**Hand-over note: swivel bar stool, café fitter**

The customer fits out cafés and sells the same furniture to homes. They want a fixed-height swivel bar stool with arms, a low back and a padded seat. Guests climb on from the aisle and turn to the bar, so the seat must turn all the way round while the base and footrest stay still. They expect to take 500 a year.

**Fit**
- Bar tops are 1,050 to 1,100 mm high. Seat top, unloaded: 730 to 780 mm.
- The arms must pass under a bar with its underside at 1,000 mm. The back must not rise above 1,050 mm.
- Arms 150 to 220 mm above the seat, with at least 350 mm clear between them.
- Footrest 450 to 570 mm below the seat top.
- Stools stand at 650 mm centres, and neighbouring seats must turn without touching. Feet within a 480 mm square.
- Mass 10 kg at most: staff lift the stools every night.

**Loads, one at a time, all four feet held**
- 1,100 N on the middle of the seat.
- 1,000 N from a foot on anything low enough to step on.
- 410 N backward on the back.
- At the front of an arm, 700 N down or 300 N outward.

**Safety**
- Standing free, it must not tip with 600 N placed 60 mm in from the seat's edge, plus 20 N outward at seat height, however the seat is turned.
- Where the seat passes over the base, the gap must be 8 mm or less, to keep fingers out.

**Surroundings**
- Indoors, with dry heated air in winter and damp cloths every day.
- It should match the pale timber bars and tables already there.
- A torn seat cover must be replaceable with hand tools.

The designer's answer:

## What the loads ask

The hard cases push sideways or off centre. A 410 N push on the back, shared by four held feet, puts 103 N on each. At the top joint, 0.64 m up, that is 66 Nm. Pressing an arm down with 700 N, 223 mm from the swivel's axis, gives 156 Nm at the swivel.

Tipping sets the spread of the feet. The seat's front corners reach 276 mm from the axis, so the 600 N load can stand 216 mm out when a corner points sideways.

## Still feet, turning seat

| Choice | Taken | Rejected, and why |
|---|---|---|
| Base | Four timber legs | A pedestal: a 460 mm steel disc 5 mm thick weighs 6.5 kg before any column or footrest |
| Leg angle | 4° splay each way, tipping line 208 mm out | Upright legs: the line is 161 mm out, and 600 N × 55 mm = 33 Nm beats the stool's own 19 Nm |
| Swivel | Sunk between the aprons | On top of the aprons: its 22 mm height becomes the finger gap |
| Arm rail | Three pieces, grain along each | One sawn board: an arm with its grain crosswise sees 16 MPa, and beech bears about 10 that way |

Beech suits the pale timber around it and is strong in bending, about 110 MPa along the grain.

## Hiding a 22 mm swivel behind a 6 mm gap

Two 60 × 20 bearers, laid flat and halved into a cross, are tenoned into the aprons. Their tops lie 16 mm below the top of the base, so the seat board clears the legs by 6 mm.

The swivel is a bought ball-bearing unit, 195 mm square and rated at 150 kg. Its lower plate lies at 45°, which puts its four bolts over the bearers, 113 mm from the axis. The upper plate's bolts then stand over the open corners, where a key reaches them from below. A 160 mm unit with holes on a 133 mm square would raise the bolt couple from 690 to 830 N under the arm load. The price of the larger one is tight room: its corners lie 1.5 mm from the aprons, and pass their upper edges by 0.8 mm on the way in.

A central sitter puts 275 N on each bearer end. Even if the plate bears only at its dish rim, 47 mm from the apron, 275 × 47 = 13 Nm. On the 60 × 10 section left by the halving that is 13 MPa.

Above the bearers the gap is still 22 mm, and the open corners would let a finger up into it. A plywood guard, 4 mm thick, is therefore screwed under the bearers once the seat is bolted on. It stops 1 to 2.5 mm short of the aprons and corner blocks, and must come off before the seat can be unbolted.

## Legs that cannot spread

The legs are 38 mm square. Stretchers join them at front and rear, and a centre stretcher ties those two together. The sides stay open, so the side aprons must hold the fore-and-aft push alone. Their tenons are 30 mm long: 66 Nm gives about 6 MPa in the glue, against about 10 that it bears. Tenons of 13 mm would see about 18. The front and rear aprons do have 13 mm tenons, because the long ones fill the leg and a stretcher helps them.

Apron tenons sit 6 mm low and 3 mm outward. This leaves 13 mm of wood above the mortises and 3.5 mm between them. A glued and screwed block backs up each corner.

The front stretcher is the footrest, 38 high and 20 thick. A 1,000 N foot over a 312 mm span gives 78 Nm, or 18 MPa at the centre mortise. The 28 × 20 centre stretcher sees 32 MPa under the same foot.

## Arms and back on four uprights

Two posts and two slats lean in different directions and brace one another under one flat rail, 46 × 20. A crest 74 mm high, on three dowels, raises the back.

The post tenons run fore and aft, so they meet mostly end grain in the seat board, where glue is weak. Two 5 × 70 screws therefore flank each one. The push on the crest makes 410 N × 0.27 m = 111 Nm at the board. If the posts took it all, 55 Nm over 39 mm would pull 1.4 kN on a screw; the board should hold about 3 kN under its head.

Each joint in the rail has a loose tenon, 32 × 10 × 70. With no help from the post, 300 N × 0.186 m = 56 Nm bends it to about 41 MPa.

## Seat board and cushion

The board is 420 × 410 × 22, with its grain from side to side. The 111 Nm bends it across the grain: 3.6 MPa at the line of the posts, against 7 to 10 that it bears. The swivel's 7 mm wide slots leave the M6 bolts a little play as it swells and shrinks.

The foam is about 39 mm thick in the middle, on a 12 mm plywood panel. Four holes through panel and board let the air out.

## Making 500 a year

| Pieces | Material | Process and what it asks |
|---|---|---|
| Legs | Beech | Sawn at a compound angle, mortises routed; straight stock, two hands |
| Aprons, stretchers, bearers, posts, slats | Beech | Sawn from moulded stock; round-edged tenons 10 mm thick, to suit routed mortises |
| Corner blocks | Beech | Mitred from leg offcuts, drilled in a jig |
| Seat board | Beech, edge-glued | Routed; slanting screw holes drilled in a jig |
| Arms, back rail | Beech | Routed from flat boards |
| Loose tenons | Beech | Sawn from round-edged strip |
| Crest | Beech | Sawn and routed from a thick block |
| Cushion panel | Plywood | Routed from both sides |
| Guard | Plywood, 4 mm | Routed, with holes that clear the T-nuts' flanges |
| Foam | Polyurethane | Moulded, for the crown and the wrapped edge |
| Cover | Artificial leather, 1 mm | Stretched over, stapled into a rebate |

Glued timber assemblies and the guard get about 70 µm of varnish against damp cloths. Swivel, M6 bolts, washers, T-nuts, screws, dowels, staples and nylon glides are bought.

## Putting it together

1. Glue the rear frame: two legs, an apron and a stretcher.
2. Join the bearers and side aprons, and add them with the centre stretcher. Close with the front frame.
3. Glue and screw in the corner blocks. Varnish, then fit glides and T-nuts, and bolt on the swivel.
4. Glue arms, back rail and crest into one piece.
5. Press the T-nuts into the seat board. Glue the uprights to the board and the rail onto them. Drive the screws from below, and varnish with the T-nuts masked.
6. Cover the cushion and screw it on from under the board.
7. Lower the seat onto the swivel and fit the last four bolts from below.
8. Screw the guard under the bearers.

## Check against the brief

| Target | Verdict |
|---|---|
| Seat top 730–780 mm | Met: 750 |
| Arms under 1,000 mm, back under 1,050 | Met: 930 and 1,004 |
| Arms 150–220 mm above seat, 350 clear | Met: 180; 400 between arms, 366 between posts at their feet |
| Footrest 450–570 mm below seat | Met: 515 |
| Turns all round at 650 mm centres | Met: sweeps a 564 mm circle |
| Feet within 480 mm | Met: 418 |
| Mass 10 kg | **Missed: about 12.1.** Timber 11.9 l × 0.72 = 8.6, swivel 1.5, cushion and fixings 1.8, guard 0.2. Losing 2.1 kg means slimmer legs and a thinner seat board of plywood, with strength and joints worked out afresh: beech a third thinner would see 3.6 × 1.5² = 8 MPa across its grain, against 7 to 10; the customer must be asked whether about 12 kg will do instead |
| Seat, foot, back and arm loads | Sums hold for the timber; joints, and the swivel under the off-centre arm load, to be tested |
| Tipping, 20 N outward | Met: (118 N × 208 − 600 N × 8.3) / 750 = 26 N |
| Gap 8 mm or less | Met: 6 over the legs and aprons as drawn; under load to be tested. The 22 over the bearers lies behind the guard, with gaps of 2.5 at most round its edge |
| Matches pale timber, stands damp cloths and dry air | Met for colour: clear-varnished beech; wear of the varnish to be tested. Dry air: not shown until the seat board's movement is worked out |
| Cover replaceable | Met: the guard's four screws, four bolts, the cushion's four screws, then the cover's staples |

The model doesn't have the lighter parts: it still has the 38 mm legs and the 22 mm beech seat board. The excess mass helps against tipping: at 10 kg the outward force it withstands falls to about 21 N, so a lightened stool must be tested for it. With a central 1,100 N sitter, about 260 N backward on the crest tips the free-standing stool, well before the back reaches its test load; whether that is enough in use is still to be asked of the customer.

The seat board has no battens. The plywood panel backs it, but if it cups in dry air the 6 mm gap can close and the seat will rub, or the gap can open past 8 mm. The board's movement must be worked out before release, against the gap and the play in the swivel's slots; if it is too great, the board must be plywood, as battens would not stop it swelling and shrinking in width and have no room in the 6 mm gap. The crest, cut from a solid block, wastes timber.

design.py (build123d, millimetres) builds the pieces and their assembly, and ends with product, the parts list, where each made piece names the folder of its shop programs.

FILE: design.py
"""Swivel bar stool: a tenoned hardwood base, a bought ball swivel, and a padded seat with arms and a low back."""
from math import asin, atan, cos, degrees, radians, sin, sqrt, tan

from build123d import *


WOOD = "beech"
EASE = 2  # radius of eased edges

# Joints
TENON_T, TENON_L, TENON_LEAD = 10, 15, 1  # round-edged tenons with chamfered tips
GLUE_PLAY, END_PLAY = 0.15, 0.5  # off a tenon's sides, and added to its mortise's depth
RAIL_TENON, CENTRE_TENON, POST_TENON, POST_FOOT_TENON, SLAT_TENON = 28, 20, 40, 18, 34  # their widths
DOWEL_D, DOWEL_L, DOWEL_PLAY = 8, 40, 0.1
SCREW_D, SCREW_L, SCREW_CLEAR, SCREW_PILOT = 4, 30, 4.5, 2.8  # for the cushion and the corner blocks
LONG_SCREW_D, LONG_CLEAR, LONG_PILOT = 5, 5.5, 3.6  # into legs and uprights
LEG_SCREW_L, LEG_PILOT_DEPTH, POST_SCREW_L, SLAT_SCREW_L = 60, 25, 70, 50
SCREW_SUNK, HEAD_ROOM = 1.5, 1  # heads lie under the seat board's face; a counterbore clears a head by so much

# Base
BASE_H, BASE_TOP, SPLAY = 670, 325, 4
LEG, LEG_R = 38, 4
GLIDE_D, GLIDE_H, GLIDE_RECESS = 36, 5, 2  # the screw's head lies well above the floor
GLIDE_SCREW_D, GLIDE_SCREW_L, GLIDE_PILOT = 3, 25, 2.1
RAIL_T = 20
APRON_H, STRETCHER_H, CENTRE_H, STRETCHER_Z = 45, 38, 28, 216
STRETCHER_TENON_L, SIDE_TENON_L, CROSS_TENON_L = 22, 30, 13  # the side aprons have no stretcher to help them, and take the long tenon
TENON_DROP, TENON_OUT = 6, 3  # apron tenons lie low and outward, which leaves wood over and between the mortises
BEARER_W, BEARER_TENON = 60, 48  # two bearers halved into a cross, which leaves the corners free
BLOCK_Z, BLOCK_SEAT, BLOCK_SCREW_X, BLOCK_PITCH = 650, 14, 85, 20  # corner blocks of leg stock; the wood under a screw's head
GUARD_T, GUARD_W, GUARD_ACROSS = 4, 270, 282  # keeps fingers out from below; its widths between aprons and between corner blocks
GUARD_SCREW_L, GUARD_SCREW_AT = 16, 70  # as thick as the glides' screws

# Swivel: a bought 195 mm ball-bearing stool swivel, whose diagonal slots take M6 bolts on a 160 square
SWIVEL, SWIVEL_H, SWIVEL_T, SWIVEL_R = 195, 22, 2.3, 12
SWIVEL_HOLES, SLOT_L, SLOT_W = 160, 20, 7
DISH_R, RACE_R, RACE_W, KINGPIN_D, KINGPIN_HEAD = 88, 74, 12, 12, 28
LOWER_TURN = 45  # the lower plate lies across the upper one, so that a key reaches all eight bolts
BOLT_D, BOLT_L, WASHER_T, LOCK_D = 6, 25, 1.6, 11.8
NUT_D, NUT_L, NUT_FLANGE, NUT_T = 8, 12, 19, 1.5  # M6 T-nuts
NUT_RECESS, NUT_SUNK = 20, 2.5  # in the seat board their flanges lie under its face

# Seat
SEAT_GAP, SEAT_TURN = 6, -4
SEAT_W, SEAT_T, SEAT_FRONT, SEAT_FRONT_R = 420, 22, -210, 50
SEAT_REAR, SEAT_REAR_R = 200, 120  # the rear edge
VENT_D, VENT_AT = 6, 120  # the cushion breathes beside the swivel's plate, through holes too small for a finger
PAD_SCREWS = (145, -45), (110, 115)  # before and behind the posts, so that the plywood backs the board across its grain

# Cushion
PAD_FRONT, PAD_REAR = (194, -195), (175, 163)  # its corners, before rounding
PAD_FRONT_R, PAD_REAR_R, PAD_EDGE_R = 40, 80, 4
CROWN, CROWN_R = 40, 165  # an elliptical rise above the panel, toward which the corners grow rounder
PANEL_T, PANEL_R, WRAP = 12, 5, 7  # the foam wraps the panel's rounded edge
COVER_T, FOLD, REBATE_W, PLEAT_LAYERS = 1, 28, 32, 3
STAPLE_W, STAPLE_L, STAPLE_T, STAPLES = 10, 8, 0.5, 48

# Arms and back
UPRIGHT_H, UPRIGHT_T = 212, 22
POST_W, POST_FOOT, POST_TOP = 48, (194, 82), (221, 82)
SLAT_W, SLAT_FOOT, SLAT_TOP, SLAT_TURN = 44, (48, 179), (80, 213), 7
ARM_W, ARM_T, ARM_X, ARM_TIP, ARM_TIP_R = 46, 20, 200, -32, 20  # ARM_X: to the inner edge
BACK_Y, BACK_R, CORNER_R, JOINT_ANGLE = 206, 400, 90, 45  # the rail's inner edge
POST_SCREW_PITCH = 30  # two screws flank the tenon of a post's foot
LOOSE_W, LOOSE_L, LOOSE_IN = 32, 70, 3  # a loose tenon bridges each joint of the rail, set toward the inside of the curve
CREST_H, CREST_FOOT_W, CREST_TOP_W, CREST_FOOT_T, CREST_TOP_T = 74, 276, 218, 26, 17
CREST_DIP, CREST_CORNER_R, CREST_EDGE_R = 3, 8, 3
CREST_DOWEL_ANGLE, CREST_DOWEL_IN_RAIL = 16, 13

# Worked out
SLOPE = tan(radians(SPLAY))
LEG_TILT = degrees(atan(sqrt(2) * SLOPE))  # along the diagonal
APRON_Z = BASE_H - (APRON_H + RAIL_T * SLOPE) / 2
SEAT_Z = BASE_H + SEAT_GAP
SWIVEL_Z = SEAT_Z - SWIVEL_H
BEARER_Z = SWIVEL_Z - RAIL_T / 2
GUARD_Z = BEARER_Z - RAIL_T / 2  # its upper face
REBATE = PLEAT_LAYERS * COVER_T + STAPLE_T
BACK_CENTRE = Vector(0, BACK_Y - BACK_R)
BACK_ANGLE = degrees(asin((ARM_X - CORNER_R) / (BACK_R - CORNER_R)))
CORNER_CENTRE = BACK_CENTRE + Vector(0, BACK_R - CORNER_R).rotate(Axis.Z, -BACK_ANGLE)
JOINT_WAY = Vector(1, 0).rotate(Axis.Z, JOINT_ANGLE)
JOINT = Plane(CORNER_CENTRE + JOINT_WAY * (CORNER_R + ARM_W / 2 - LOOSE_IN) + (0, 0, ARM_T / 2), JOINT_WAY, JOINT_WAY.rotate(Axis.Z, 90))
CREST_DOWELS = [BACK_CENTRE + Vector(0, BACK_R + CREST_FOOT_T / 2).rotate(Axis.Z, k * CREST_DOWEL_ANGLE) for k in (-1, 0, 1)]
CREST_LEAN = (CREST_FOOT_T - CREST_TOP_T) / CREST_H
CREST_HOLE = DOWEL_L - CREST_DOWEL_IN_RAIL + END_PLAY
JOINT_DEPTH = LOOSE_L / 2 + END_PLAY
MORTISE_DEPTH = TENON_L + END_PLAY
BORE_RIM = HEAD_ROOM / tan(radians(118 / 2))  # the point of the counterbore's drill runs out at the head's rim


def four(x, y):
    return [(x, y), (-x, y), (-x, -y), (x, -y)]


UPPER_BOLTS = [Vector(at) for at in four(SWIVEL_HOLES / 2, SWIVEL_HOLES / 2)]
LOWER_BOLTS = [at.rotate(Axis.Z, LOWER_TURN) for at in UPPER_BOLTS]
BEARER_NUTS = [(side * SWIVEL_HOLES / sqrt(2), 0) for side in (-1, 1)]
SCREWS = [(side * x, y) for x, y in PAD_SCREWS for side in (1, -1)]
VENTS = [Vector(VENT_AT, 0).rotate(Axis.Z, turn) for turn in range(0, 360, 90)]
GUARD_SCREWS = [Vector(GUARD_SCREW_AT, 0).rotate(Axis.Z, turn) for turn in range(0, 360, 90)]


def spread(z):
    """From the middle of the stool to a leg's axis, along X or Y, at height z."""
    return (BASE_TOP - LEG) / 2 + (BASE_H - z) * SLOPE


def mortise(plane, length, depth):
    """The room of a round-ended mortise under the plane, long along its X."""
    with BuildPart() as room:
        with BuildSketch(plane):
            SlotOverall(length, TENON_T)
        extrude(amount=-depth)
    return room.part


def screw_hole(d, clear, through):
    """The room of a countersunk screw whose head is at the origin, open toward +Z."""
    with BuildPart() as room:
        with BuildSketch(Plane.XZ):
            Polygon((0, 3 * d), (0, -through), (clear / 2, -through), (clear / 2, clear / 2 - d), (d, 0), (d + HEAD_ROOM, BORE_RIM), (d + HEAD_ROOM, 3 * d), align=None)
        revolve()
    return room.part


# ---- Sticks: lengths of moulded stock along X with a tenon at each end


def rail_place(turn, z):
    """A rail's place in the front of the base, turned to another side; its +Y faces inward."""
    return Rot(0, 0, turn) * Pos(0, -spread(z), z) * Rot(-SPLAY, 0, 0)


def rail_tenons(z, between, width, length, flat=False, drop=0, out=0):
    """The tenons of a rail at height z between two splayed pieces of that thickness; each shoulder's X runs along the tenon's width."""
    half = spread(z) - between / 2 / cos(radians(SPLAY)) + drop * SLOPE
    return [(Plane((side * half, -out, -drop), (0, 1, 0) if flat else (-side * SLOPE, 0, 1), (side, 0, SLOPE)), width, length) for side in (-1, 1)]


def upright_place(foot, top, wide):
    """Where an upright stands on the seat board; wide is the way in which its broad face runs."""
    foot, top = Vector(*foot, 0), Vector(*top, UPRIGHT_H)
    along = (top - foot).normalized()
    return Plane((foot + top) / 2, along, wide - along * along.dot(wide)).location


def upright_tenons(foot, top, wide, foot_w, top_w):
    back = upright_place(foot, top, wide).inverse()
    return [(Plane(back * Plane((*at, z), wide, (0, 0, way)).location), width, TENON_L) for at, z, way, width in ((foot, 0, -1, foot_w), (top, UPRIGHT_H, 1, top_w))]


POST_SET, SLAT_SET = (POST_FOOT, POST_TOP, Vector(0, 1)), (SLAT_FOOT, SLAT_TOP, Vector(1, 0).rotate(Axis.Z, -SLAT_TURN))
POST_PLACE, SLAT_PLACE = upright_place(*POST_SET), upright_place(*SLAT_SET)

# On the left the post is turned about, and the slat stands end for end
POSTS = [POST_PLACE, Pos(0, 2 * POST_FOOT[1]) * Rot(0, 0, 180) * POST_PLACE]
SLATS = [SLAT_PLACE, Pos(-2 * SLAT_PLACE.position.X, 2 * SLAT_PLACE.position.Y, UPRIGHT_H) * Rot(180, 0, 0) * SLAT_PLACE]

# Each stick: its size along Y and Z, and each tenon's shoulder, width and length
SIDE_APRON = (RAIL_T, APRON_H, rail_tenons(APRON_Z, LEG, RAIL_TENON, SIDE_TENON_L, drop=TENON_DROP, out=TENON_OUT))
CROSS_APRON = (RAIL_T, APRON_H, rail_tenons(APRON_Z, LEG, RAIL_TENON, CROSS_TENON_L, drop=TENON_DROP, out=TENON_OUT))
STRETCHER = (RAIL_T, STRETCHER_H, rail_tenons(STRETCHER_Z, LEG, RAIL_TENON, STRETCHER_TENON_L))
CENTRE_STRETCHER = (RAIL_T, CENTRE_H, rail_tenons(STRETCHER_Z, RAIL_T, CENTRE_TENON, TENON_L))
BEARER = (BEARER_W, RAIL_T, rail_tenons(BEARER_Z, RAIL_T, BEARER_TENON, TENON_L, flat=True))
POST = (UPRIGHT_T, POST_W, upright_tenons(*POST_SET, POST_FOOT_TENON, POST_TENON))
SLAT = (UPRIGHT_T, SLAT_W, upright_tenons(*SLAT_SET, SLAT_TENON, SLAT_TENON))

# Screw heads under the seat board, in each upright's frame: two along a post, and one up whichever tenon of a slat is its foot
POST_LEAN = atan((POST_TOP[0] - POST_FOOT[0]) / UPRIGHT_H)
POST_SCREWS = [Pos(-(UPRIGHT_H / 2 + SEAT_T - SCREW_SUNK) / cos(POST_LEAN), 0, side * POST_SCREW_PITCH / 2) * Rot(0, -90, 0) for side in (-1, 1)]
SLAT_SCREWS = [shoulder.offset(SEAT_T - SCREW_SUNK).location for shoulder, *_ in SLAT[2]]


def stick(thick, high, tenons):
    with BuildPart() as part:
        with BuildSketch(Plane.YZ):
            RectangleRounded(thick, high, EASE)
        extrude(amount=tenons[1][0].origin.X + high, both=True)
        for shoulder, width, length in tenons:
            split(bisect_by=shoulder, keep=Keep.BOTTOM)
            with BuildSketch(shoulder):
                SlotOverall(width - GLUE_PLAY, TENON_T - GLUE_PLAY)
            extrude(amount=length)
            chamfer(part.faces().sort_by(Axis(shoulder.location))[-1].edges(), TENON_LEAD)
    return part.part


BEARER_MORTISE = Plane((0, RAIL_T / 2, (BEARER_Z - APRON_Z) / cos(radians(SPLAY)) + RAIL_T / 2 * SLOPE), (1, 0, 0), (0, 1, 0))
CENTRE_MORTISE = Plane((0, RAIL_T / 2, RAIL_T / 2 * SLOPE), (0, 0, 1), (0, 1, 0))
APRON_PILOTS = [Pos(x, RAIL_T / 2, z) * Rot(-90, 0, 0) for x, z in four(BLOCK_SCREW_X, BLOCK_PITCH / 2)]
APRON_PILOT_DEPTH = SCREW_L - BLOCK_SEAT + END_PLAY


def make_apron(sizes):
    """Its inner face takes a bearer and the screws of two corner blocks."""
    with BuildPart() as part:
        add(stick(*sizes))
        add(mortise(BEARER_MORTISE, BEARER_TENON, MORTISE_DEPTH), mode=Mode.SUBTRACT)
        with Locations(APRON_PILOTS):
            Hole(SCREW_PILOT / 2, APRON_PILOT_DEPTH)
    return part.part


def make_side_apron():
    return make_apron(SIDE_APRON)


def make_cross_apron():
    return make_apron(CROSS_APRON)


def make_stretcher():
    with BuildPart() as part:
        add(stick(*STRETCHER))
        add(mortise(CENTRE_MORTISE, CENTRE_TENON, MORTISE_DEPTH), mode=Mode.SUBTRACT)
    return part.part


def make_centre_stretcher():
    return stick(*CENTRE_STRETCHER)


def halved_bearer(side):
    """Halved from above (1) or from below (-1)."""
    with BuildPart() as part:
        add(stick(*BEARER))
        with BuildSketch():
            Rectangle(BEARER_W + GLUE_PLAY, BEARER_W)
        extrude(amount=side * RAIL_T, mode=Mode.SUBTRACT)
        with Locations([Pos(at) * Pos(0, 0, -RAIL_T / 2) * Rot(180, 0, 0) for at in GUARD_SCREWS[::2]]):
            Hole(GLIDE_PILOT / 2, GUARD_SCREW_L - GUARD_T + END_PLAY)
        with Locations(BEARER_NUTS):
            Hole(NUT_D / 2)
    return part.part


def make_bearer():
    return halved_bearer(1)


def make_cross_bearer():
    return halved_bearer(-1)


def make_guard():
    """Closes the base under the bearers; drawn with its underside up."""
    with BuildPart() as part:
        with BuildSketch():
            Rectangle(GUARD_W, GUARD_W)
            Rectangle(GUARD_ACROSS, GUARD_ACROSS, rotation=45, mode=Mode.INTERSECT)
        extrude(amount=GUARD_T)
        with Locations(LOWER_BOLTS):
            Hole(NUT_RECESS / 2)
        with Locations([at + (0, 0, GUARD_T) for at in GUARD_SCREWS]):
            CounterSinkHole(GLIDE_SCREW_D / 2 + 0.2, GLIDE_SCREW_D, counter_sink_angle=90)
    return part.part


def make_upright(sizes, screws, screw_l):
    with BuildPart() as part:
        add(stick(*sizes))
        with Locations(screws):
            Hole(LONG_PILOT / 2, screw_l + END_PLAY)
    return part.part


def make_post():
    return make_upright(POST, POST_SCREWS, POST_SCREW_L)


def make_slat():
    return make_upright(SLAT, SLAT_SCREWS, SLAT_SCREW_L)


# ---- Legs: along Z from the floor; hand 1 stands at the rear right and front left, hand -1 at the other corners


def leg_place(hand):
    return Pos(hand * spread(0), spread(0), 0) * Location((0, 0, 0), (1, -hand, 0), LEG_TILT)


def leg_ends(hand):
    return [Plane(leg_place(hand).inverse() * Pos(hand * spread(z), spread(z), z) * Rot(turn, 0, 0)) for z, turn in ((GLIDE_H, 180), (BASE_H, 0))]


def leg_mortises(hand):
    """The plane and depth of each mortise: cross apron, stretcher, side apron."""
    across, fore, drop = Vector(-hand, 0, 0), Vector(0, -1, 0), Vector(0, 0, -TENON_DROP)
    rows = ((across, APRON_Z, drop - fore * TENON_OUT, CROSS_TENON_L), (across, STRETCHER_Z, Vector(), STRETCHER_TENON_L),
            (fore, APRON_Z, drop - across * TENON_OUT, SIDE_TENON_L))
    return [(Plane(out * LEG / 2 + shift + (0, 0, z / cos(radians(LEG_TILT)) + LEG / 2 * SLOPE), (0, 0, 1), out), length + END_PLAY) for out, z, shift, length in rows]


def block_place(hand):
    """In a leg's frame, the middle of the corner block whose back (+Y) bears on the leg's inner edge."""
    edge = sqrt(2) * (LEG / 2 - LEG_R) + LEG_R
    return Pos(0, 0, BLOCK_Z / cos(radians(LEG_TILT))) * Rot(0, 0, -45 * hand) * Pos(0, -edge - LEG / 2)


BLOCK_PLACE = leg_place(1) * block_place(1)
BLOCK_APRONS = [BLOCK_PLACE.inverse() * rail_place(turn, APRON_Z) for turn in (180, 90)]
BLOCK_ENDS = [Plane(apron * Pos(0, RAIL_T / 2) * Rot(90, 0, 0)) for apron in BLOCK_APRONS]
BLOCK_SCREWS = [apron * at * Pos(0, 0, BLOCK_SEAT) for apron, side in zip(BLOCK_APRONS, (-1, 1)) for at in APRON_PILOTS if side * at.position.X > 0]
LEG_SCREW = Pos(0, -LEG / 2, -TENON_DROP) * Rot(90, 0, 0)


def make_corner_block():
    """Glued and screwed to two aprons; its middle screw ties the leg to them."""
    with BuildPart() as part:
        with BuildSketch(Plane.YZ):
            RectangleRounded(LEG, LEG, LEG_R)
        extrude(amount=2 * LEG, both=True)
        for end in BLOCK_ENDS:
            split(bisect_by=end, keep=Keep.BOTTOM)
        with Locations(BLOCK_SCREWS):
            add(screw_hole(SCREW_D, SCREW_CLEAR, BLOCK_SEAT), mode=Mode.SUBTRACT)
        with Locations(LEG_SCREW):
            CounterSinkHole(LONG_CLEAR / 2, LONG_SCREW_D, counter_sink_angle=90)
    return part.part


def make_leg(hand):
    foot, top = leg_ends(hand)
    with BuildPart() as part:
        with BuildSketch(Plane.XY.offset(-LEG)):
            RectangleRounded(LEG, LEG, LEG_R)
        extrude(amount=BASE_H + 2 * LEG)
        split(bisect_by=foot, keep=Keep.BOTTOM)
        split(bisect_by=top, keep=Keep.BOTTOM)
        add([mortise(at, RAIL_TENON, depth) for at, depth in leg_mortises(hand)], mode=Mode.SUBTRACT)
        with Locations(block_place(hand) * LEG_SCREW):
            Hole(LONG_PILOT / 2, LEG + LEG_PILOT_DEPTH)
        with Locations(foot.location):
            Hole(GLIDE_PILOT / 2, GLIDE_SCREW_L)
    return part.part


def make_right_leg():
    return make_leg(1)


def make_left_leg():
    return make_leg(-1)


# ---- Seat board, rail and crest: in plan about the swivel's axis, each with its underside at z = 0


def socket(at, side, z, wide, way):
    return Plane((side * at[0], at[1], z), (side * wide.X, wide.Y, 0), (0, 0, way))


SEAT_MORTISES = [(socket(foot, side, SEAT_T, wide, 1), length) for (foot, _, wide), length in ((POST_SET, POST_FOOT_TENON), (SLAT_SET, SLAT_TENON)) for side in (-1, 1)]
SLAT_MORTISES = [socket(SLAT_TOP, side, 0, SLAT_SET[2], -1) for side in (-1, 1)]
POST_HEADS = [Pos(0, 0, SEAT_T) * post * at for post in POSTS for at in POST_SCREWS]
SLAT_HEADS = [Pos(0, 0, SEAT_T) * slat * at for slat, at in zip(SLATS, SLAT_SCREWS)]


def post_mortise(side):
    return socket(POST_TOP, side, 0, POST_SET[2], -1)


def rounded_plan(front, rear, front_r, rear_r):
    with BuildSketch(mode=Mode.PRIVATE) as plan:
        Polygon(front, rear, (-rear[0], rear[1]), (-front[0], front[1]), align=None)
        fillet(plan.vertices().group_by(Axis.Y)[0], front_r)
        fillet(plan.vertices().group_by(Axis.Y)[-1], rear_r)
    return plan.face()


def seat_plan():
    return rounded_plan((SEAT_W / 2, SEAT_FRONT), (SEAT_W / 2, SEAT_REAR), SEAT_FRONT_R, SEAT_REAR_R)


def make_seat_board():
    # Cut from edge-glued panel, whose strips run from side to side; drawn as one board
    with BuildPart() as part:
        extrude(seat_plan(), SEAT_T)
        fillet(part.edges().filter_by(Plane.XY), EASE)
        add([mortise(at, length, MORTISE_DEPTH) for at, length in SEAT_MORTISES], mode=Mode.SUBTRACT)
        with Locations([at + (0, 0, SEAT_T) for at in UPPER_BOLTS]):
            CounterBoreHole(NUT_D / 2, NUT_RECESS / 2, NUT_SUNK)
        with Locations(VENTS):
            Hole(VENT_D / 2)
        with Locations([Pos(at) * Rot(180, 0, 0) for at in SCREWS]):
            CounterSinkHole(SCREW_CLEAR / 2, SCREW_D + SCREW_SUNK, counter_sink_angle=90)
        with Locations(POST_HEADS + SLAT_HEADS):
            add(screw_hole(LONG_SCREW_D, LONG_CLEAR, SEAT_T), mode=Mode.SUBTRACT)
    return part.part


def rail_edge(out):
    """Points on the right half of the rail, so far out from its inner edge: end of the straight, joint, end of the corner, middle of the back."""
    corner = [CORNER_CENTRE + Vector(CORNER_R + out, 0).rotate(Axis.Z, angle) for angle in (0, JOINT_ANGLE, 90 - BACK_ANGLE)]
    return *corner, Vector(0, BACK_Y + out)


def arm_plan(side):
    with BuildSketch(mode=Mode.PRIVATE) as plan:
        with BuildLine():
            for out in (0, ARM_W):
                straight, joint, *_ = rail_edge(out)
                Line((ARM_X + out, ARM_TIP), straight)
                RadiusArc(straight, joint, -(CORNER_R + out))
            Line((ARM_X, ARM_TIP), (ARM_X + ARM_W, ARM_TIP))
            Line(rail_edge(0)[1], rail_edge(ARM_W)[1])
        make_face()
        fillet(plan.vertices().group_by(Axis.Y)[0], ARM_TIP_R)
    return plan.face() if side > 0 else plan.face().mirror(Plane.YZ)

def back_rail_plan():
    with BuildSketch(mode=Mode.PRIVATE) as plan:
        with BuildLine():
            for out in (0, ARM_W):
                _, joint, corner, middle = rail_edge(out)
                RadiusArc(joint, corner, -(CORNER_R + out))
                RadiusArc(corner, middle, -(BACK_R + out))
            Line(rail_edge(0)[1], rail_edge(ARM_W)[1])
            mirror(about=Plane.YZ)
        make_face()
    return plan.face()


def joint_face(side):
    """The middle of the loose tenon between an arm and the back rail, with Z toward the back rail."""
    return Plane(*((side * v.X, v.Y, v.Z) for v in (JOINT.origin, JOINT.x_dir, JOINT.z_dir)))


def make_loose_tenon():
    with BuildPart() as part:
        with BuildSketch():
            SlotOverall(LOOSE_W - GLUE_PLAY, TENON_T - GLUE_PLAY)
        extrude(amount=LOOSE_L / 2, both=True)
    return part.part


def on_joint(edge):
    middle = edge @ 0.5
    return abs(JOINT.to_local_coords(Vector(abs(middle.X), middle.Y, middle.Z)).Z) < 0.01


def rail_segment(plan, sides):
    with BuildPart() as part:
        extrude(plan, ARM_T, dir=(0, 0, 1))
        fillet([edge for edge in part.edges().filter_by(Plane.XY) if not on_joint(edge)], EASE)
        add([mortise(joint_face(side).offset(JOINT_DEPTH), LOOSE_W, 2 * JOINT_DEPTH) for side in sides], mode=Mode.SUBTRACT)
    return part.part


def make_arm(side):
    with BuildPart() as part:
        add(rail_segment(arm_plan(side), [side]))
        add(mortise(post_mortise(side), POST_TENON, MORTISE_DEPTH), mode=Mode.SUBTRACT)
    return part.part


def make_right_arm():
    return make_arm(1)


def make_left_arm():
    return make_arm(-1)

def make_back_rail():
    with BuildPart() as part:
        add(rail_segment(back_rail_plan(), [-1, 1]))
        add([mortise(at, SLAT_TENON, MORTISE_DEPTH) for at in SLAT_MORTISES], mode=Mode.SUBTRACT)
        with Locations([at + (0, 0, ARM_T) for at in CREST_DOWELS]):
            Hole(DOWEL_D / 2, CREST_DOWEL_IN_RAIL)
    return part.part


def crest_front():
    """The crest as seen from the front, with X across and Y up."""
    with BuildSketch(mode=Mode.PRIVATE) as front:
        with BuildLine():
            Polyline((-CREST_TOP_W / 2, CREST_H), (-CREST_FOOT_W / 2, 0), (CREST_FOOT_W / 2, 0), (CREST_TOP_W / 2, CREST_H))
            ThreePointArc((CREST_TOP_W / 2, CREST_H), (0, CREST_H - CREST_DIP), (-CREST_TOP_W / 2, CREST_H))
        make_face()
        fillet(front.vertices().group_by(Axis.Y)[-1], CREST_CORNER_R)
    return front.face()


def make_crest():
    """Its front leans back from the rail's inner edge; its back is upright."""
    rear = BACK_R + CREST_FOOT_T
    with BuildPart() as part:
        with BuildSketch(Plane(BACK_CENTRE)):
            Circle(rear)
        extrude(amount=CREST_H)
        with BuildSketch(Plane(BACK_CENTRE)):
            Circle(BACK_R)
        extrude(amount=2 * CREST_H, dir=(0, CREST_LEAN, 1), mode=Mode.SUBTRACT)
        extrude(Plane.XZ * crest_front(), rear, dir=(0, 1, 0), mode=Mode.INTERSECT)
        fillet([edge for edge in part.edges() if (edge @ 0.5).Z > 1 and abs((edge @ 0).X - (edge @ 1).X) > 1], CREST_EDGE_R)
        with Locations([Pos(at) * Rot(180, 0, 0) for at in CREST_DOWELS]):
            Hole(DOWEL_D / 2, CREST_HOLE)
    return part.part


# ---- Cushion: z = 0 is the top of the seat board


def pad_plan(inset=0, rounder=0):
    face = rounded_plan(PAD_FRONT, PAD_REAR, *(r + (CROWN_R - r) * rounder for r in (PAD_FRONT_R, PAD_REAR_R)))
    return Face(face.outer_wire().offset_2d(-inset)) if inset else face


def dome(inset):
    """The crowned shape above the panel, so far under the cover's outside."""
    half = PAD_REAR[0]
    with BuildPart() as part:
        for angle in map(radians, range(0, 90, 6)):
            at = Vector(half * cos(angle), CROWN * sin(angle)) - Vector(CROWN * cos(angle), half * sin(angle)).normalized() * inset
            with BuildSketch(Plane.XY.offset(PANEL_T + at.Y)):
                add(pad_plan(inset, sin(angle) ** 2))
                scale(by=at.X / (half - inset), about=(0, 0, 0))
        loft()
    return part.part


def pad(inset, bottom, edge_r=0):
    """The whole cushion, from the height bottom up."""
    with BuildPart() as part:
        extrude(Pos(0, 0, bottom) * pad_plan(inset), PANEL_T - bottom, dir=(0, 0, 1))
        if edge_r:
            fillet(part.edges().group_by(Axis.Z)[0], edge_r)
        add(dome(inset))
    return part.part


def panel_room():
    """What the foam lies on and wraps."""
    with BuildPart() as part:
        extrude(Pos(0, 0, REBATE) * pad_plan(COVER_T + WRAP), PANEL_T - REBATE, dir=(0, 0, 1))
        fillet(part.edges().group_by(Axis.Z)[-1], PANEL_R)
    return part.part


def make_panel():
    """The rebate round its underside takes the cover's hem, its corner pleats and the staples."""
    with BuildPart() as part:
        add(panel_room())
        fillet(part.edges().group_by(Axis.Z)[0], PAD_EDGE_R - COVER_T)
        extrude(pad_plan(REBATE_W), REBATE, dir=(0, 0, 1))
        with Locations(VENTS):
            Hole(VENT_D / 2)
        with Locations([Pos(at) * Rot(180, 0, 0) for at in SCREWS]):
            Hole(SCREW_PILOT / 2)
    return part.part


def make_foam():
    with BuildPart() as part:
        add(pad(COVER_T, REBATE, PAD_EDGE_R - COVER_T))
        add(panel_room(), mode=Mode.SUBTRACT)
    return part.part


def make_cover():
    with BuildPart() as part:
        add(pad(0, REBATE - COVER_T, PAD_EDGE_R))
        add(pad(COVER_T, REBATE, PAD_EDGE_R - COVER_T), mode=Mode.SUBTRACT)
        extrude(pad_plan(FOLD), REBATE + COVER_T, dir=(0, 0, 1), mode=Mode.SUBTRACT)
    return part.part


# ---- Bought parts


def make_swivel_plate():
    """One dished plate with its ball race, the flange on z = 0."""
    middle, race_in, race_out = SWIVEL_H / 2, RACE_R - RACE_W / 2, RACE_R + RACE_W / 2
    web = middle - 1
    with BuildPart() as part:
        with BuildSketch():
            RectangleRounded(SWIVEL, SWIVEL, SWIVEL_R)
            Circle(DISH_R, mode=Mode.SUBTRACT)
            with PolarLocations(SWIVEL_HOLES / sqrt(2), 4, 45):
                SlotOverall(SLOT_L, SLOT_W, mode=Mode.SUBTRACT)
        extrude(amount=SWIVEL_T)
        with BuildSketch(Plane.XZ):
            bore = KINGPIN_D / 2 + 0.1
            Polygon((DISH_R, 0), (DISH_R, SWIVEL_T), (race_out, middle), (race_in, middle), (race_in, web), (bore, web), (bore, web - SWIVEL_T), (race_out, web - SWIVEL_T), align=None)
        revolve()
    return part.part


def make_swivel_base():
    # The lower plate with the kingpin; balls and disc spring stay undrawn
    grip = 1 + SWIVEL_T + 0.05
    with BuildPart() as part:
        add(make_swivel_plate())
        with Locations((0, 0, SWIVEL_H / 2)):
            Cylinder(KINGPIN_D / 2, 2 * grip)
        with Locations((0, 0, SWIVEL_H / 2 + grip + 2), (0, 0, SWIVEL_H / 2 - grip - 1.9)):
            Cylinder(KINGPIN_HEAD / 2, 4)
    return part.part


def ring(outer, bore, high):
    with BuildPart() as part:
        with BuildSketch():
            Circle(outer / 2)
            Circle(bore / 2, mode=Mode.SUBTRACT)
        extrude(amount=high)
    return part.part


def make_bolt():
    """ISO 7380 M6."""
    with BuildPart() as part:
        with BuildSketch(Plane.XZ):
            with BuildLine():
                Polyline((2.1, 3.3), (0, 3.3), (0, -BOLT_L), (BOLT_D / 2, -BOLT_L), (BOLT_D / 2, 0), (5.25, 0), (5.25, 0.5))
                RadiusArc((5.25, 0.5), (2.1, 3.3), -6)
            make_face()
        revolve()
        with BuildSketch(Plane.XY.offset(3.3)):
            RegularPolygon(2, 6, major_radius=False)
        extrude(amount=-2, mode=Mode.SUBTRACT)
    return part.part


def wood_screw(d, length):
    with BuildPart() as part:
        with BuildSketch(Plane.XZ):
            Polygon((0, 0), (0, -length), (d / 2, 1.2 * d - length), (d / 2, -d / 2), (d, 0), align=None)
        revolve()
    return part.part


def make_t_nut():
    # Its prongs are left out
    with BuildPart() as part:
        add(ring(NUT_D, BOLT_D, NUT_L))
        add(Pos(0, 0, -NUT_T) * ring(NUT_FLANGE, BOLT_D, NUT_T))
    return part.part


def make_dowel():
    with BuildPart() as part:
        Cylinder((DOWEL_D - DOWEL_PLAY) / 2, DOWEL_L)
        chamfer(part.edges().filter_by(GeomType.CIRCLE), 1)
    return part.part


def make_glide():
    with BuildPart() as part:
        Cylinder(GLIDE_D / 2, GLIDE_H, align=(Align.CENTER, Align.CENTER, Align.MIN))
        with Locations(Rot(180, 0, 0)):
            CounterSinkHole(GLIDE_SCREW_D / 2 + 0.2, GLIDE_SCREW_D + GLIDE_RECESS, counter_sink_angle=90)
    return part.part


def make_staple():
    with BuildPart() as part:
        with BuildSketch(Plane.XZ):
            Rectangle(STAPLE_W, STAPLE_L, align=(Align.CENTER, Align.MIN))
            with Locations((0, STAPLE_T)):
                Rectangle(STAPLE_W - 2 * STAPLE_T, STAPLE_L, align=(Align.CENTER, Align.MIN), mode=Mode.SUBTRACT)
        extrude(amount=STAPLE_T, both=True)
    return part.part


if __name__ == "__main__":
    under_seat = Pos(0, 0, SEAT_Z) * Rot(0, 0, SEAT_TURN)
    on_seat = under_seat * Pos(0, 0, SEAT_T)
    rail = on_seat * Pos(0, 0, UPRIGHT_H)
    flip = Rot(180, 0, 0)
    feet = four(spread(GLIDE_H), spread(GLIDE_H))
    corners = range(0, 360, 90)
    fixings = [Pos(at) * Pos(0, 0, SWIVEL_Z) for at in LOWER_BOLTS] + [under_seat * Pos(at) * flip for at in UPPER_BOLTS]  # Z points out of the wood
    block_screws = [Rot(0, 0, turn) * BLOCK_PLACE * at for turn in corners for at in BLOCK_SCREWS]
    leg_screws = [Rot(0, 0, turn) * BLOCK_PLACE * LEG_SCREW for turn in corners]
    post_screws, slat_screws = ([under_seat * at for at in heads] for heads in (POST_HEADS, SLAT_HEADS))
    staple_line = pad_plan((COVER_T + WRAP + FOLD) / 2).outer_wire()
    staples = [Plane(staple_line @ (k / STAPLES) + (0, 0, REBATE - COVER_T - STAPLE_T), staple_line % (k / STAPLES), (0, 0, 1)).location for k in range(STAPLES)]
    right_leg, left_leg, cross_apron, side_apron = make_right_leg(), make_left_leg(), make_cross_apron(), make_side_apron()
    stretcher, block, post, slat, loose_tenon = make_stretcher(), make_corner_block(), make_post(), make_slat(), make_loose_tenon()
    dowel, glide, staple, bolt, t_nut = make_dowel(), make_glide(), make_staple(), make_bolt(), make_t_nut()
    screw, glide_screw = wood_screw(SCREW_D, SCREW_L), wood_screw(GLIDE_SCREW_D, GLIDE_SCREW_L)
    guard_screw = wood_screw(GLIDE_SCREW_D, GUARD_SCREW_L)
    leg_screw, post_screw, slat_screw = (wood_screw(LONG_SCREW_D, length) for length in (LEG_SCREW_L, POST_SCREW_L, SLAT_SCREW_L))
    washer, lock_washer = ring(12, 6.4, WASHER_T), ring(LOCK_D, 6.1, WASHER_T)

    assembly = Compound(children=[
        *[Rot(0, 0, turn) * leg_place(1) * right_leg for turn in (0, 180)],  # Right leg
        *[Rot(0, 0, turn) * leg_place(-1) * left_leg for turn in (0, 180)],  # Left leg
        *[rail_place(turn, APRON_Z) * cross_apron for turn in (180, 0)],  # Cross apron
        *[rail_place(turn, APRON_Z) * side_apron for turn in (90, 270)],  # Side apron
        *[rail_place(turn, STRETCHER_Z) * stretcher for turn in (180, 0)],  # Stretcher
        Pos(0, 0, STRETCHER_Z) * Rot(0, 0, 90) * make_centre_stretcher(),  # Centre stretcher-1
        Pos(0, 0, BEARER_Z) * Rot(0, 0, 90) * make_bearer(),  # Bearer-1
        Pos(0, 0, BEARER_Z) * make_cross_bearer(),  # Cross bearer-1
        *[Rot(0, 0, turn) * BLOCK_PLACE * block for turn in corners],  # Corner block
        *[at * screw for at in block_screws],  # Block screw
        *[at * leg_screw for at in leg_screws],  # Leg screw
        *[Pos(at) * glide for at in feet],  # Glide
        *[Pos(*at, GLIDE_RECESS) * flip * glide_screw for at in feet],  # Glide screw
        Pos(0, 0, SWIVEL_Z) * Rot(0, 0, LOWER_TURN) * make_swivel_base(),  # Swivel base-1
        under_seat * flip * make_swivel_plate(),  # Swivel top-1
        *[at * Pos(0, 0, -wood) * t_nut for at, wood in zip(fixings, 4 * [RAIL_T] + 4 * [SEAT_T - NUT_SUNK])],  # T-nut
        *[at * Pos(0, 0, SWIVEL_T) * washer for at in fixings],  # Washer
        *[at * Pos(0, 0, SWIVEL_T + WASHER_T) * lock_washer for at in fixings],  # Lock washer
        *[at * Pos(0, 0, SWIVEL_T + 2 * WASHER_T) * bolt for at in fixings],  # Bolt
        under_seat * make_seat_board(),  # Seat board-1
        *[on_seat * at * post for at in POSTS],  # Post
        *[on_seat * at * slat for at in SLATS],  # Slat
        *[at * post_screw for at in post_screws],  # Post screw
        *[at * slat_screw for at in slat_screws],  # Slat screw
        rail * make_right_arm(),  # Right arm-1
        rail * make_left_arm(),  # Left arm-1
        rail * make_back_rail(),  # Back rail-1
        rail * Pos(0, 0, ARM_T) * make_crest(),  # Crest-1
        *[rail * joint_face(side).location * loose_tenon for side in (1, -1)],  # Loose tenon
        *[rail * Pos(at) * Pos(0, 0, ARM_T - CREST_DOWEL_IN_RAIL + DOWEL_L / 2) * dowel for at in CREST_DOWELS],  # Dowel
        on_seat * make_panel(),  # Panel-1
        on_seat * make_foam(),  # Foam-1
        on_seat * make_cover(),  # Cover-1
        *[on_seat * at * staple for at in staples],  # Staple
        *[under_seat * Pos(*at, SCREW_SUNK) * flip * screw for at in SCREWS],  # Screw
        Pos(0, 0, GUARD_Z) * flip * make_guard(),  # Guard-1
        *[Pos(at) * Pos(0, 0, GUARD_Z - GUARD_T) * flip * guard_screw for at in GUARD_SCREWS],  # Guard screw
    ])

    def copies(name, first, last):
        return [f"{name}-{n}" for n in range(first, last + 1)]

    def put(names, way, travel):
        return {"put": [names] if isinstance(names, str) else names, "from": list(way), "travel": travel}

    def frame_steps(n):
        """The rear (1) or front (2) frame: two legs on an apron and a stretcher."""
        turn = 180 * (n - 1)
        legs = [put(f"{name}-{n}", Plane(Rot(0, 0, turn) * leg_place(hand)).x_dir * hand, 40) for name, hand in (("Right leg", 1), ("Left leg", -1))]
        return [{"put": [f"Cross apron-{n}", f"Stretcher-{n}"]}, *legs]

    def screw_steps(name, heads, travel):
        return [put(f"{name}-{n}", Plane(at).z_dir, travel) for n, at in enumerate(heads, 1)]

    def bolt_steps(first, path):
        return [{"put": copies(name, first, first + 3), "path": path} for name in ("Washer", "Lock washer", "Bolt")]

    up, down = (0, 0, 1), (0, 0, -1)
    to_arm = [Vector(-side * JOINT.z_dir.X, -JOINT.z_dir.Y, 0).rotate(Axis.Z, SEAT_TURN) for side in (1, -1)]
    timber = ("Right leg", "Left leg", "Cross apron", "Side apron", "Stretcher", "Centre stretcher", "Bearer", "Cross bearer", "Corner block",
              "Seat board", "Post", "Slat", "Right arm", "Left arm", "Back rail", "Loose tenon", "Crest")
    uprights = ["Post-1", "Post-2", "Slat-1", "Slat-2"]
    glued = [
        *[(f"{rail}-{n}", f"{leg}-{n}") for n in (1, 2) for rail in ("Cross apron", "Stretcher") for leg in ("Right leg", "Left leg")],
        ("Side apron-1", "Right leg-1"), ("Side apron-1", "Left leg-2"), ("Side apron-2", "Left leg-1"), ("Side apron-2", "Right leg-2"),
        *[(bearer, f"{apron}-{n}") for bearer, apron in (("Bearer-1", "Cross apron"), ("Cross bearer-1", "Side apron")) for n in (1, 2)],
        ("Bearer-1", "Cross bearer-1"),
        *zip(copies("Corner block", 1, 4), ("Cross apron-1", "Cross apron-1", "Cross apron-2", "Cross apron-2")),
        *zip(copies("Corner block", 1, 4), ("Side apron-1", "Side apron-2", "Side apron-2", "Side apron-1")),
        *[("Centre stretcher-1", f"Stretcher-{n}") for n in (1, 2)],
        *[(upright, "Seat board-1") for upright in uprights],
        *zip(uprights, ("Right arm-1", "Left arm-1", "Back rail-1", "Back rail-1")),
        *[(piece, "Back rail-1") for piece in ("Right arm-1", "Left arm-1", "Crest-1", "Loose tenon-1", "Loose tenon-2", *copies("Dowel", 1, 3))],
        ("Loose tenon-1", "Right arm-1"), ("Loose tenon-2", "Left arm-1"), *[(copy, "Crest-1") for copy in copies("Dowel", 1, 3)],
        ("Foam-1", "Panel-1"),
    ]
    nut_seats = 2 * ["Bearer-1", "Cross bearer-1"] + 4 * ["Seat board-1"]
    tips = [list((rail * Pos(side * (ARM_X + ARM_W / 2), ARM_TIP + ARM_TIP_R, ARM_T)).position) for side in (1, -1)]
    swivel = "ball-bearing stool swivel 195 x 195 x 22, 360 degrees, 150 kg"

    product = {
        "name": "Swivel bar stool with arms",
        "yearly": 500,
        "pieces": {
            **{name: {"folder": name.lower().replace(" ", "_"), "material": WOOD, "finish": WOOD} for name in timber},
            "Panel": {"folder": "panel", "material": "plywood", "finish": "plywood"},
            "Guard": {"folder": "guard", "material": "plywood", "finish": "plywood"},
            "Foam": {"folder": "foam", "material": "foam", "finish": "#e8dfb8 plastic"},
            "Cover": {"folder": "cover", "material": "leather", "finish": "#5f6153 plastic"},  # artificial leather, vinyl on a knitted back
            "Swivel base": {"bought": swivel, "material": "steel DC01", "finish": "black paint", "grams": 780},
            "Swivel top": {"bought": swivel, "material": "steel DC01", "finish": "black paint", "grams": 680},
            "T-nut": {"bought": f"pronged T-nut M{BOLT_D} x {NUT_L}", "material": "mild steel S235", "finish": "zinc steel",
                      "threads": [{"male": False, "d": BOLT_D, "pitch": 1, "from": [0, 0, -NUT_T], "to": [0, 0, NUT_L]}]},
            "Washer": {"bought": "ISO7089 M6"},
            "Lock washer": {"bought": "spring lock washer DIN 127 M6", "material": "spring steel", "finish": "zinc steel"},  # pressed flat, without its split
            "Bolt": {"bought": f"ISO7380 M{BOLT_D}x{BOLT_L}"},
            **{name: {"bought": f"WOOD {SCREW_D}x{SCREW_L}"} for name in ("Screw", "Block screw")},
            "Leg screw": {"bought": f"WOOD {LONG_SCREW_D}x{LEG_SCREW_L}"},
            "Post screw": {"bought": f"WOOD {LONG_SCREW_D}x{POST_SCREW_L}"},
            "Slat screw": {"bought": f"WOOD {LONG_SCREW_D}x{SLAT_SCREW_L}"},
            "Dowel": {"bought": f"fluted beech dowel {DOWEL_D} x {DOWEL_L}", "material": "beech", "finish": "beech"},  # the flutes are drawn as glue play
            "Glide": {"bought": f"screw-on nylon glide {GLIDE_D} x {GLIDE_H}", "material": "PA6", "finish": "dark grey plastic"},
            "Glide screw": {"bought": f"WOOD {GLIDE_SCREW_D}x{GLIDE_SCREW_L}"},
            "Guard screw": {"bought": f"WOOD {GLIDE_SCREW_D}x{GUARD_SCREW_L}"},
            "Staple": {"bought": "upholstery staple 10 x 8", "material": "mild steel S235", "finish": "zinc steel"},
        },
        "bodies": {
            "base": ["Swivel base-1"],
            "seat": ["Swivel top-1", "Seat board-1", *uprights, "Right arm-1", "Left arm-1", "Back rail-1", "Crest-1", "Panel-1", "Foam-1", "Cover-1",
                     "Loose tenon-1", "Loose tenon-2", *copies("Dowel", 1, 3), *copies("Staple", 1, STAPLES),
                     *copies("Screw", 1, 4), *copies("Post screw", 1, 4), *copies("Slat screw", 1, 2),
                     *[copy for name in ("T-nut", "Washer", "Lock washer", "Bolt") for copy in copies(name, 5, 8)]],
        },
        "joins": [
            *[[a, b, "glue"] for a, b in glued],
            *[[a, b, "press"] for a, b in zip(copies("T-nut", 1, 8), nut_seats)],  # held by four driven prongs and drawn onto the flange by the bolt
        ],
        "joints": [{"name": "swivel", "type": "hinge", "on": "base", "moves": "seat", "at": [0, 0, SWIVEL_Z + SWIVEL_H / 2], "axis": [0, 0, 1]}],

        "order": [
            *frame_steps(1),
            {"group": "bearers", "steps": [
                {"put": ["Bearer-1"]}, put("Cross bearer-1", up, 25), put("Side apron-1", (1, 0, SLOPE), 25), put("Side apron-2", (-1, 0, SLOPE), 25)]},
            put("@bearers", (0, -1, -SLOPE), 40),
            put("Centre stretcher-1", (0, -1, -SLOPE), 40),
            {"group": "front frame", "steps": frame_steps(2)},
            put("@front frame", (0, -1, SLOPE), 40),
            put(copies("Corner block", 1, 4), down, BASE_H),
            *screw_steps("Block screw", block_screws, 35),
            *screw_steps("Leg screw", leg_screws, 65),
            put(copies("Glide", 1, 4), down, 10),
            put(copies("Glide screw", 1, 4), down, 30),
            {"put": copies("T-nut", 1, 4), "path": [[0, 0, -150], [0, -400, 0]]},
            put(["Swivel base-1", "Swivel top-1"], up, 40),
            *bolt_steps(1, [[0, 0, 40]]),
            {"group": "rail", "steps": [
                {"put": ["Back rail-1"]},
                put("Loose tenon-1", to_arm[0], 40), put("Right arm-1", to_arm[0], 40),
                put("Loose tenon-2", to_arm[1], 40), put("Left arm-1", to_arm[1], 40),
                put(copies("Dowel", 1, 3), up, 20), put("Crest-1", up, 30)]},
            {"group": "cushion", "steps": [
                {"put": ["Panel-1"]}, put("Foam-1", up, 20),
                put("Cover-1", up, 80),  # goes on open, and its hem is pulled under the panel afterwards
                put(copies("Staple", 1, STAPLES), down, 10)]},
            {"group": "seat", "steps": [
                {"put": ["Seat board-1"]}, put(copies("T-nut", 5, 8), up, 20), put(uprights, up, 20), put("@rail", up, 20),
                *screw_steps("Post screw", post_screws, 75), *screw_steps("Slat screw", slat_screws, 55),
                {"put": ["@cushion"], "path": [[0, 0, 10], list(Vector(0, -SEAT_W).rotate(Axis.Z, SEAT_TURN))]}, put(copies("Screw", 1, 4), down, 35)]},
            put("@seat", up, 40),
            *bolt_steps(5, [[0, 0, -150], [0, -400, 0]]),
            {"put": ["Guard-1"], "path": [[0, 0, -200], [0, -400, 0]]},
            {"put": copies("Guard screw", 1, 4), "path": [[0, 0, -200], [0, -400, 0]]},
        ],
        "show": [{"move": {"swivel": -60}, "seconds": 1.2}, {"move": {"swivel": 60}, "seconds": 1.8}, {"move": {"swivel": 360}, "seconds": 3}],
        "carries": [{"on": ["Cover-1"], "newtons": 1100}],
        "spec": {"size": [None, None, 1000], "loads": [
            {"on": "Stretcher-2", "newtons": 1000, "way": [0, 0, -1]},
            {"on": "Crest-1", "newtons": 410, "way": [0, 1, 0]},
            {"on": "Right arm-1", "newtons": 700, "way": [0, 0, -1], "at": tips[0]},
            {"on": "Left arm-1", "newtons": 300, "way": [-1, 0, 0], "at": tips[1]}]},
    }
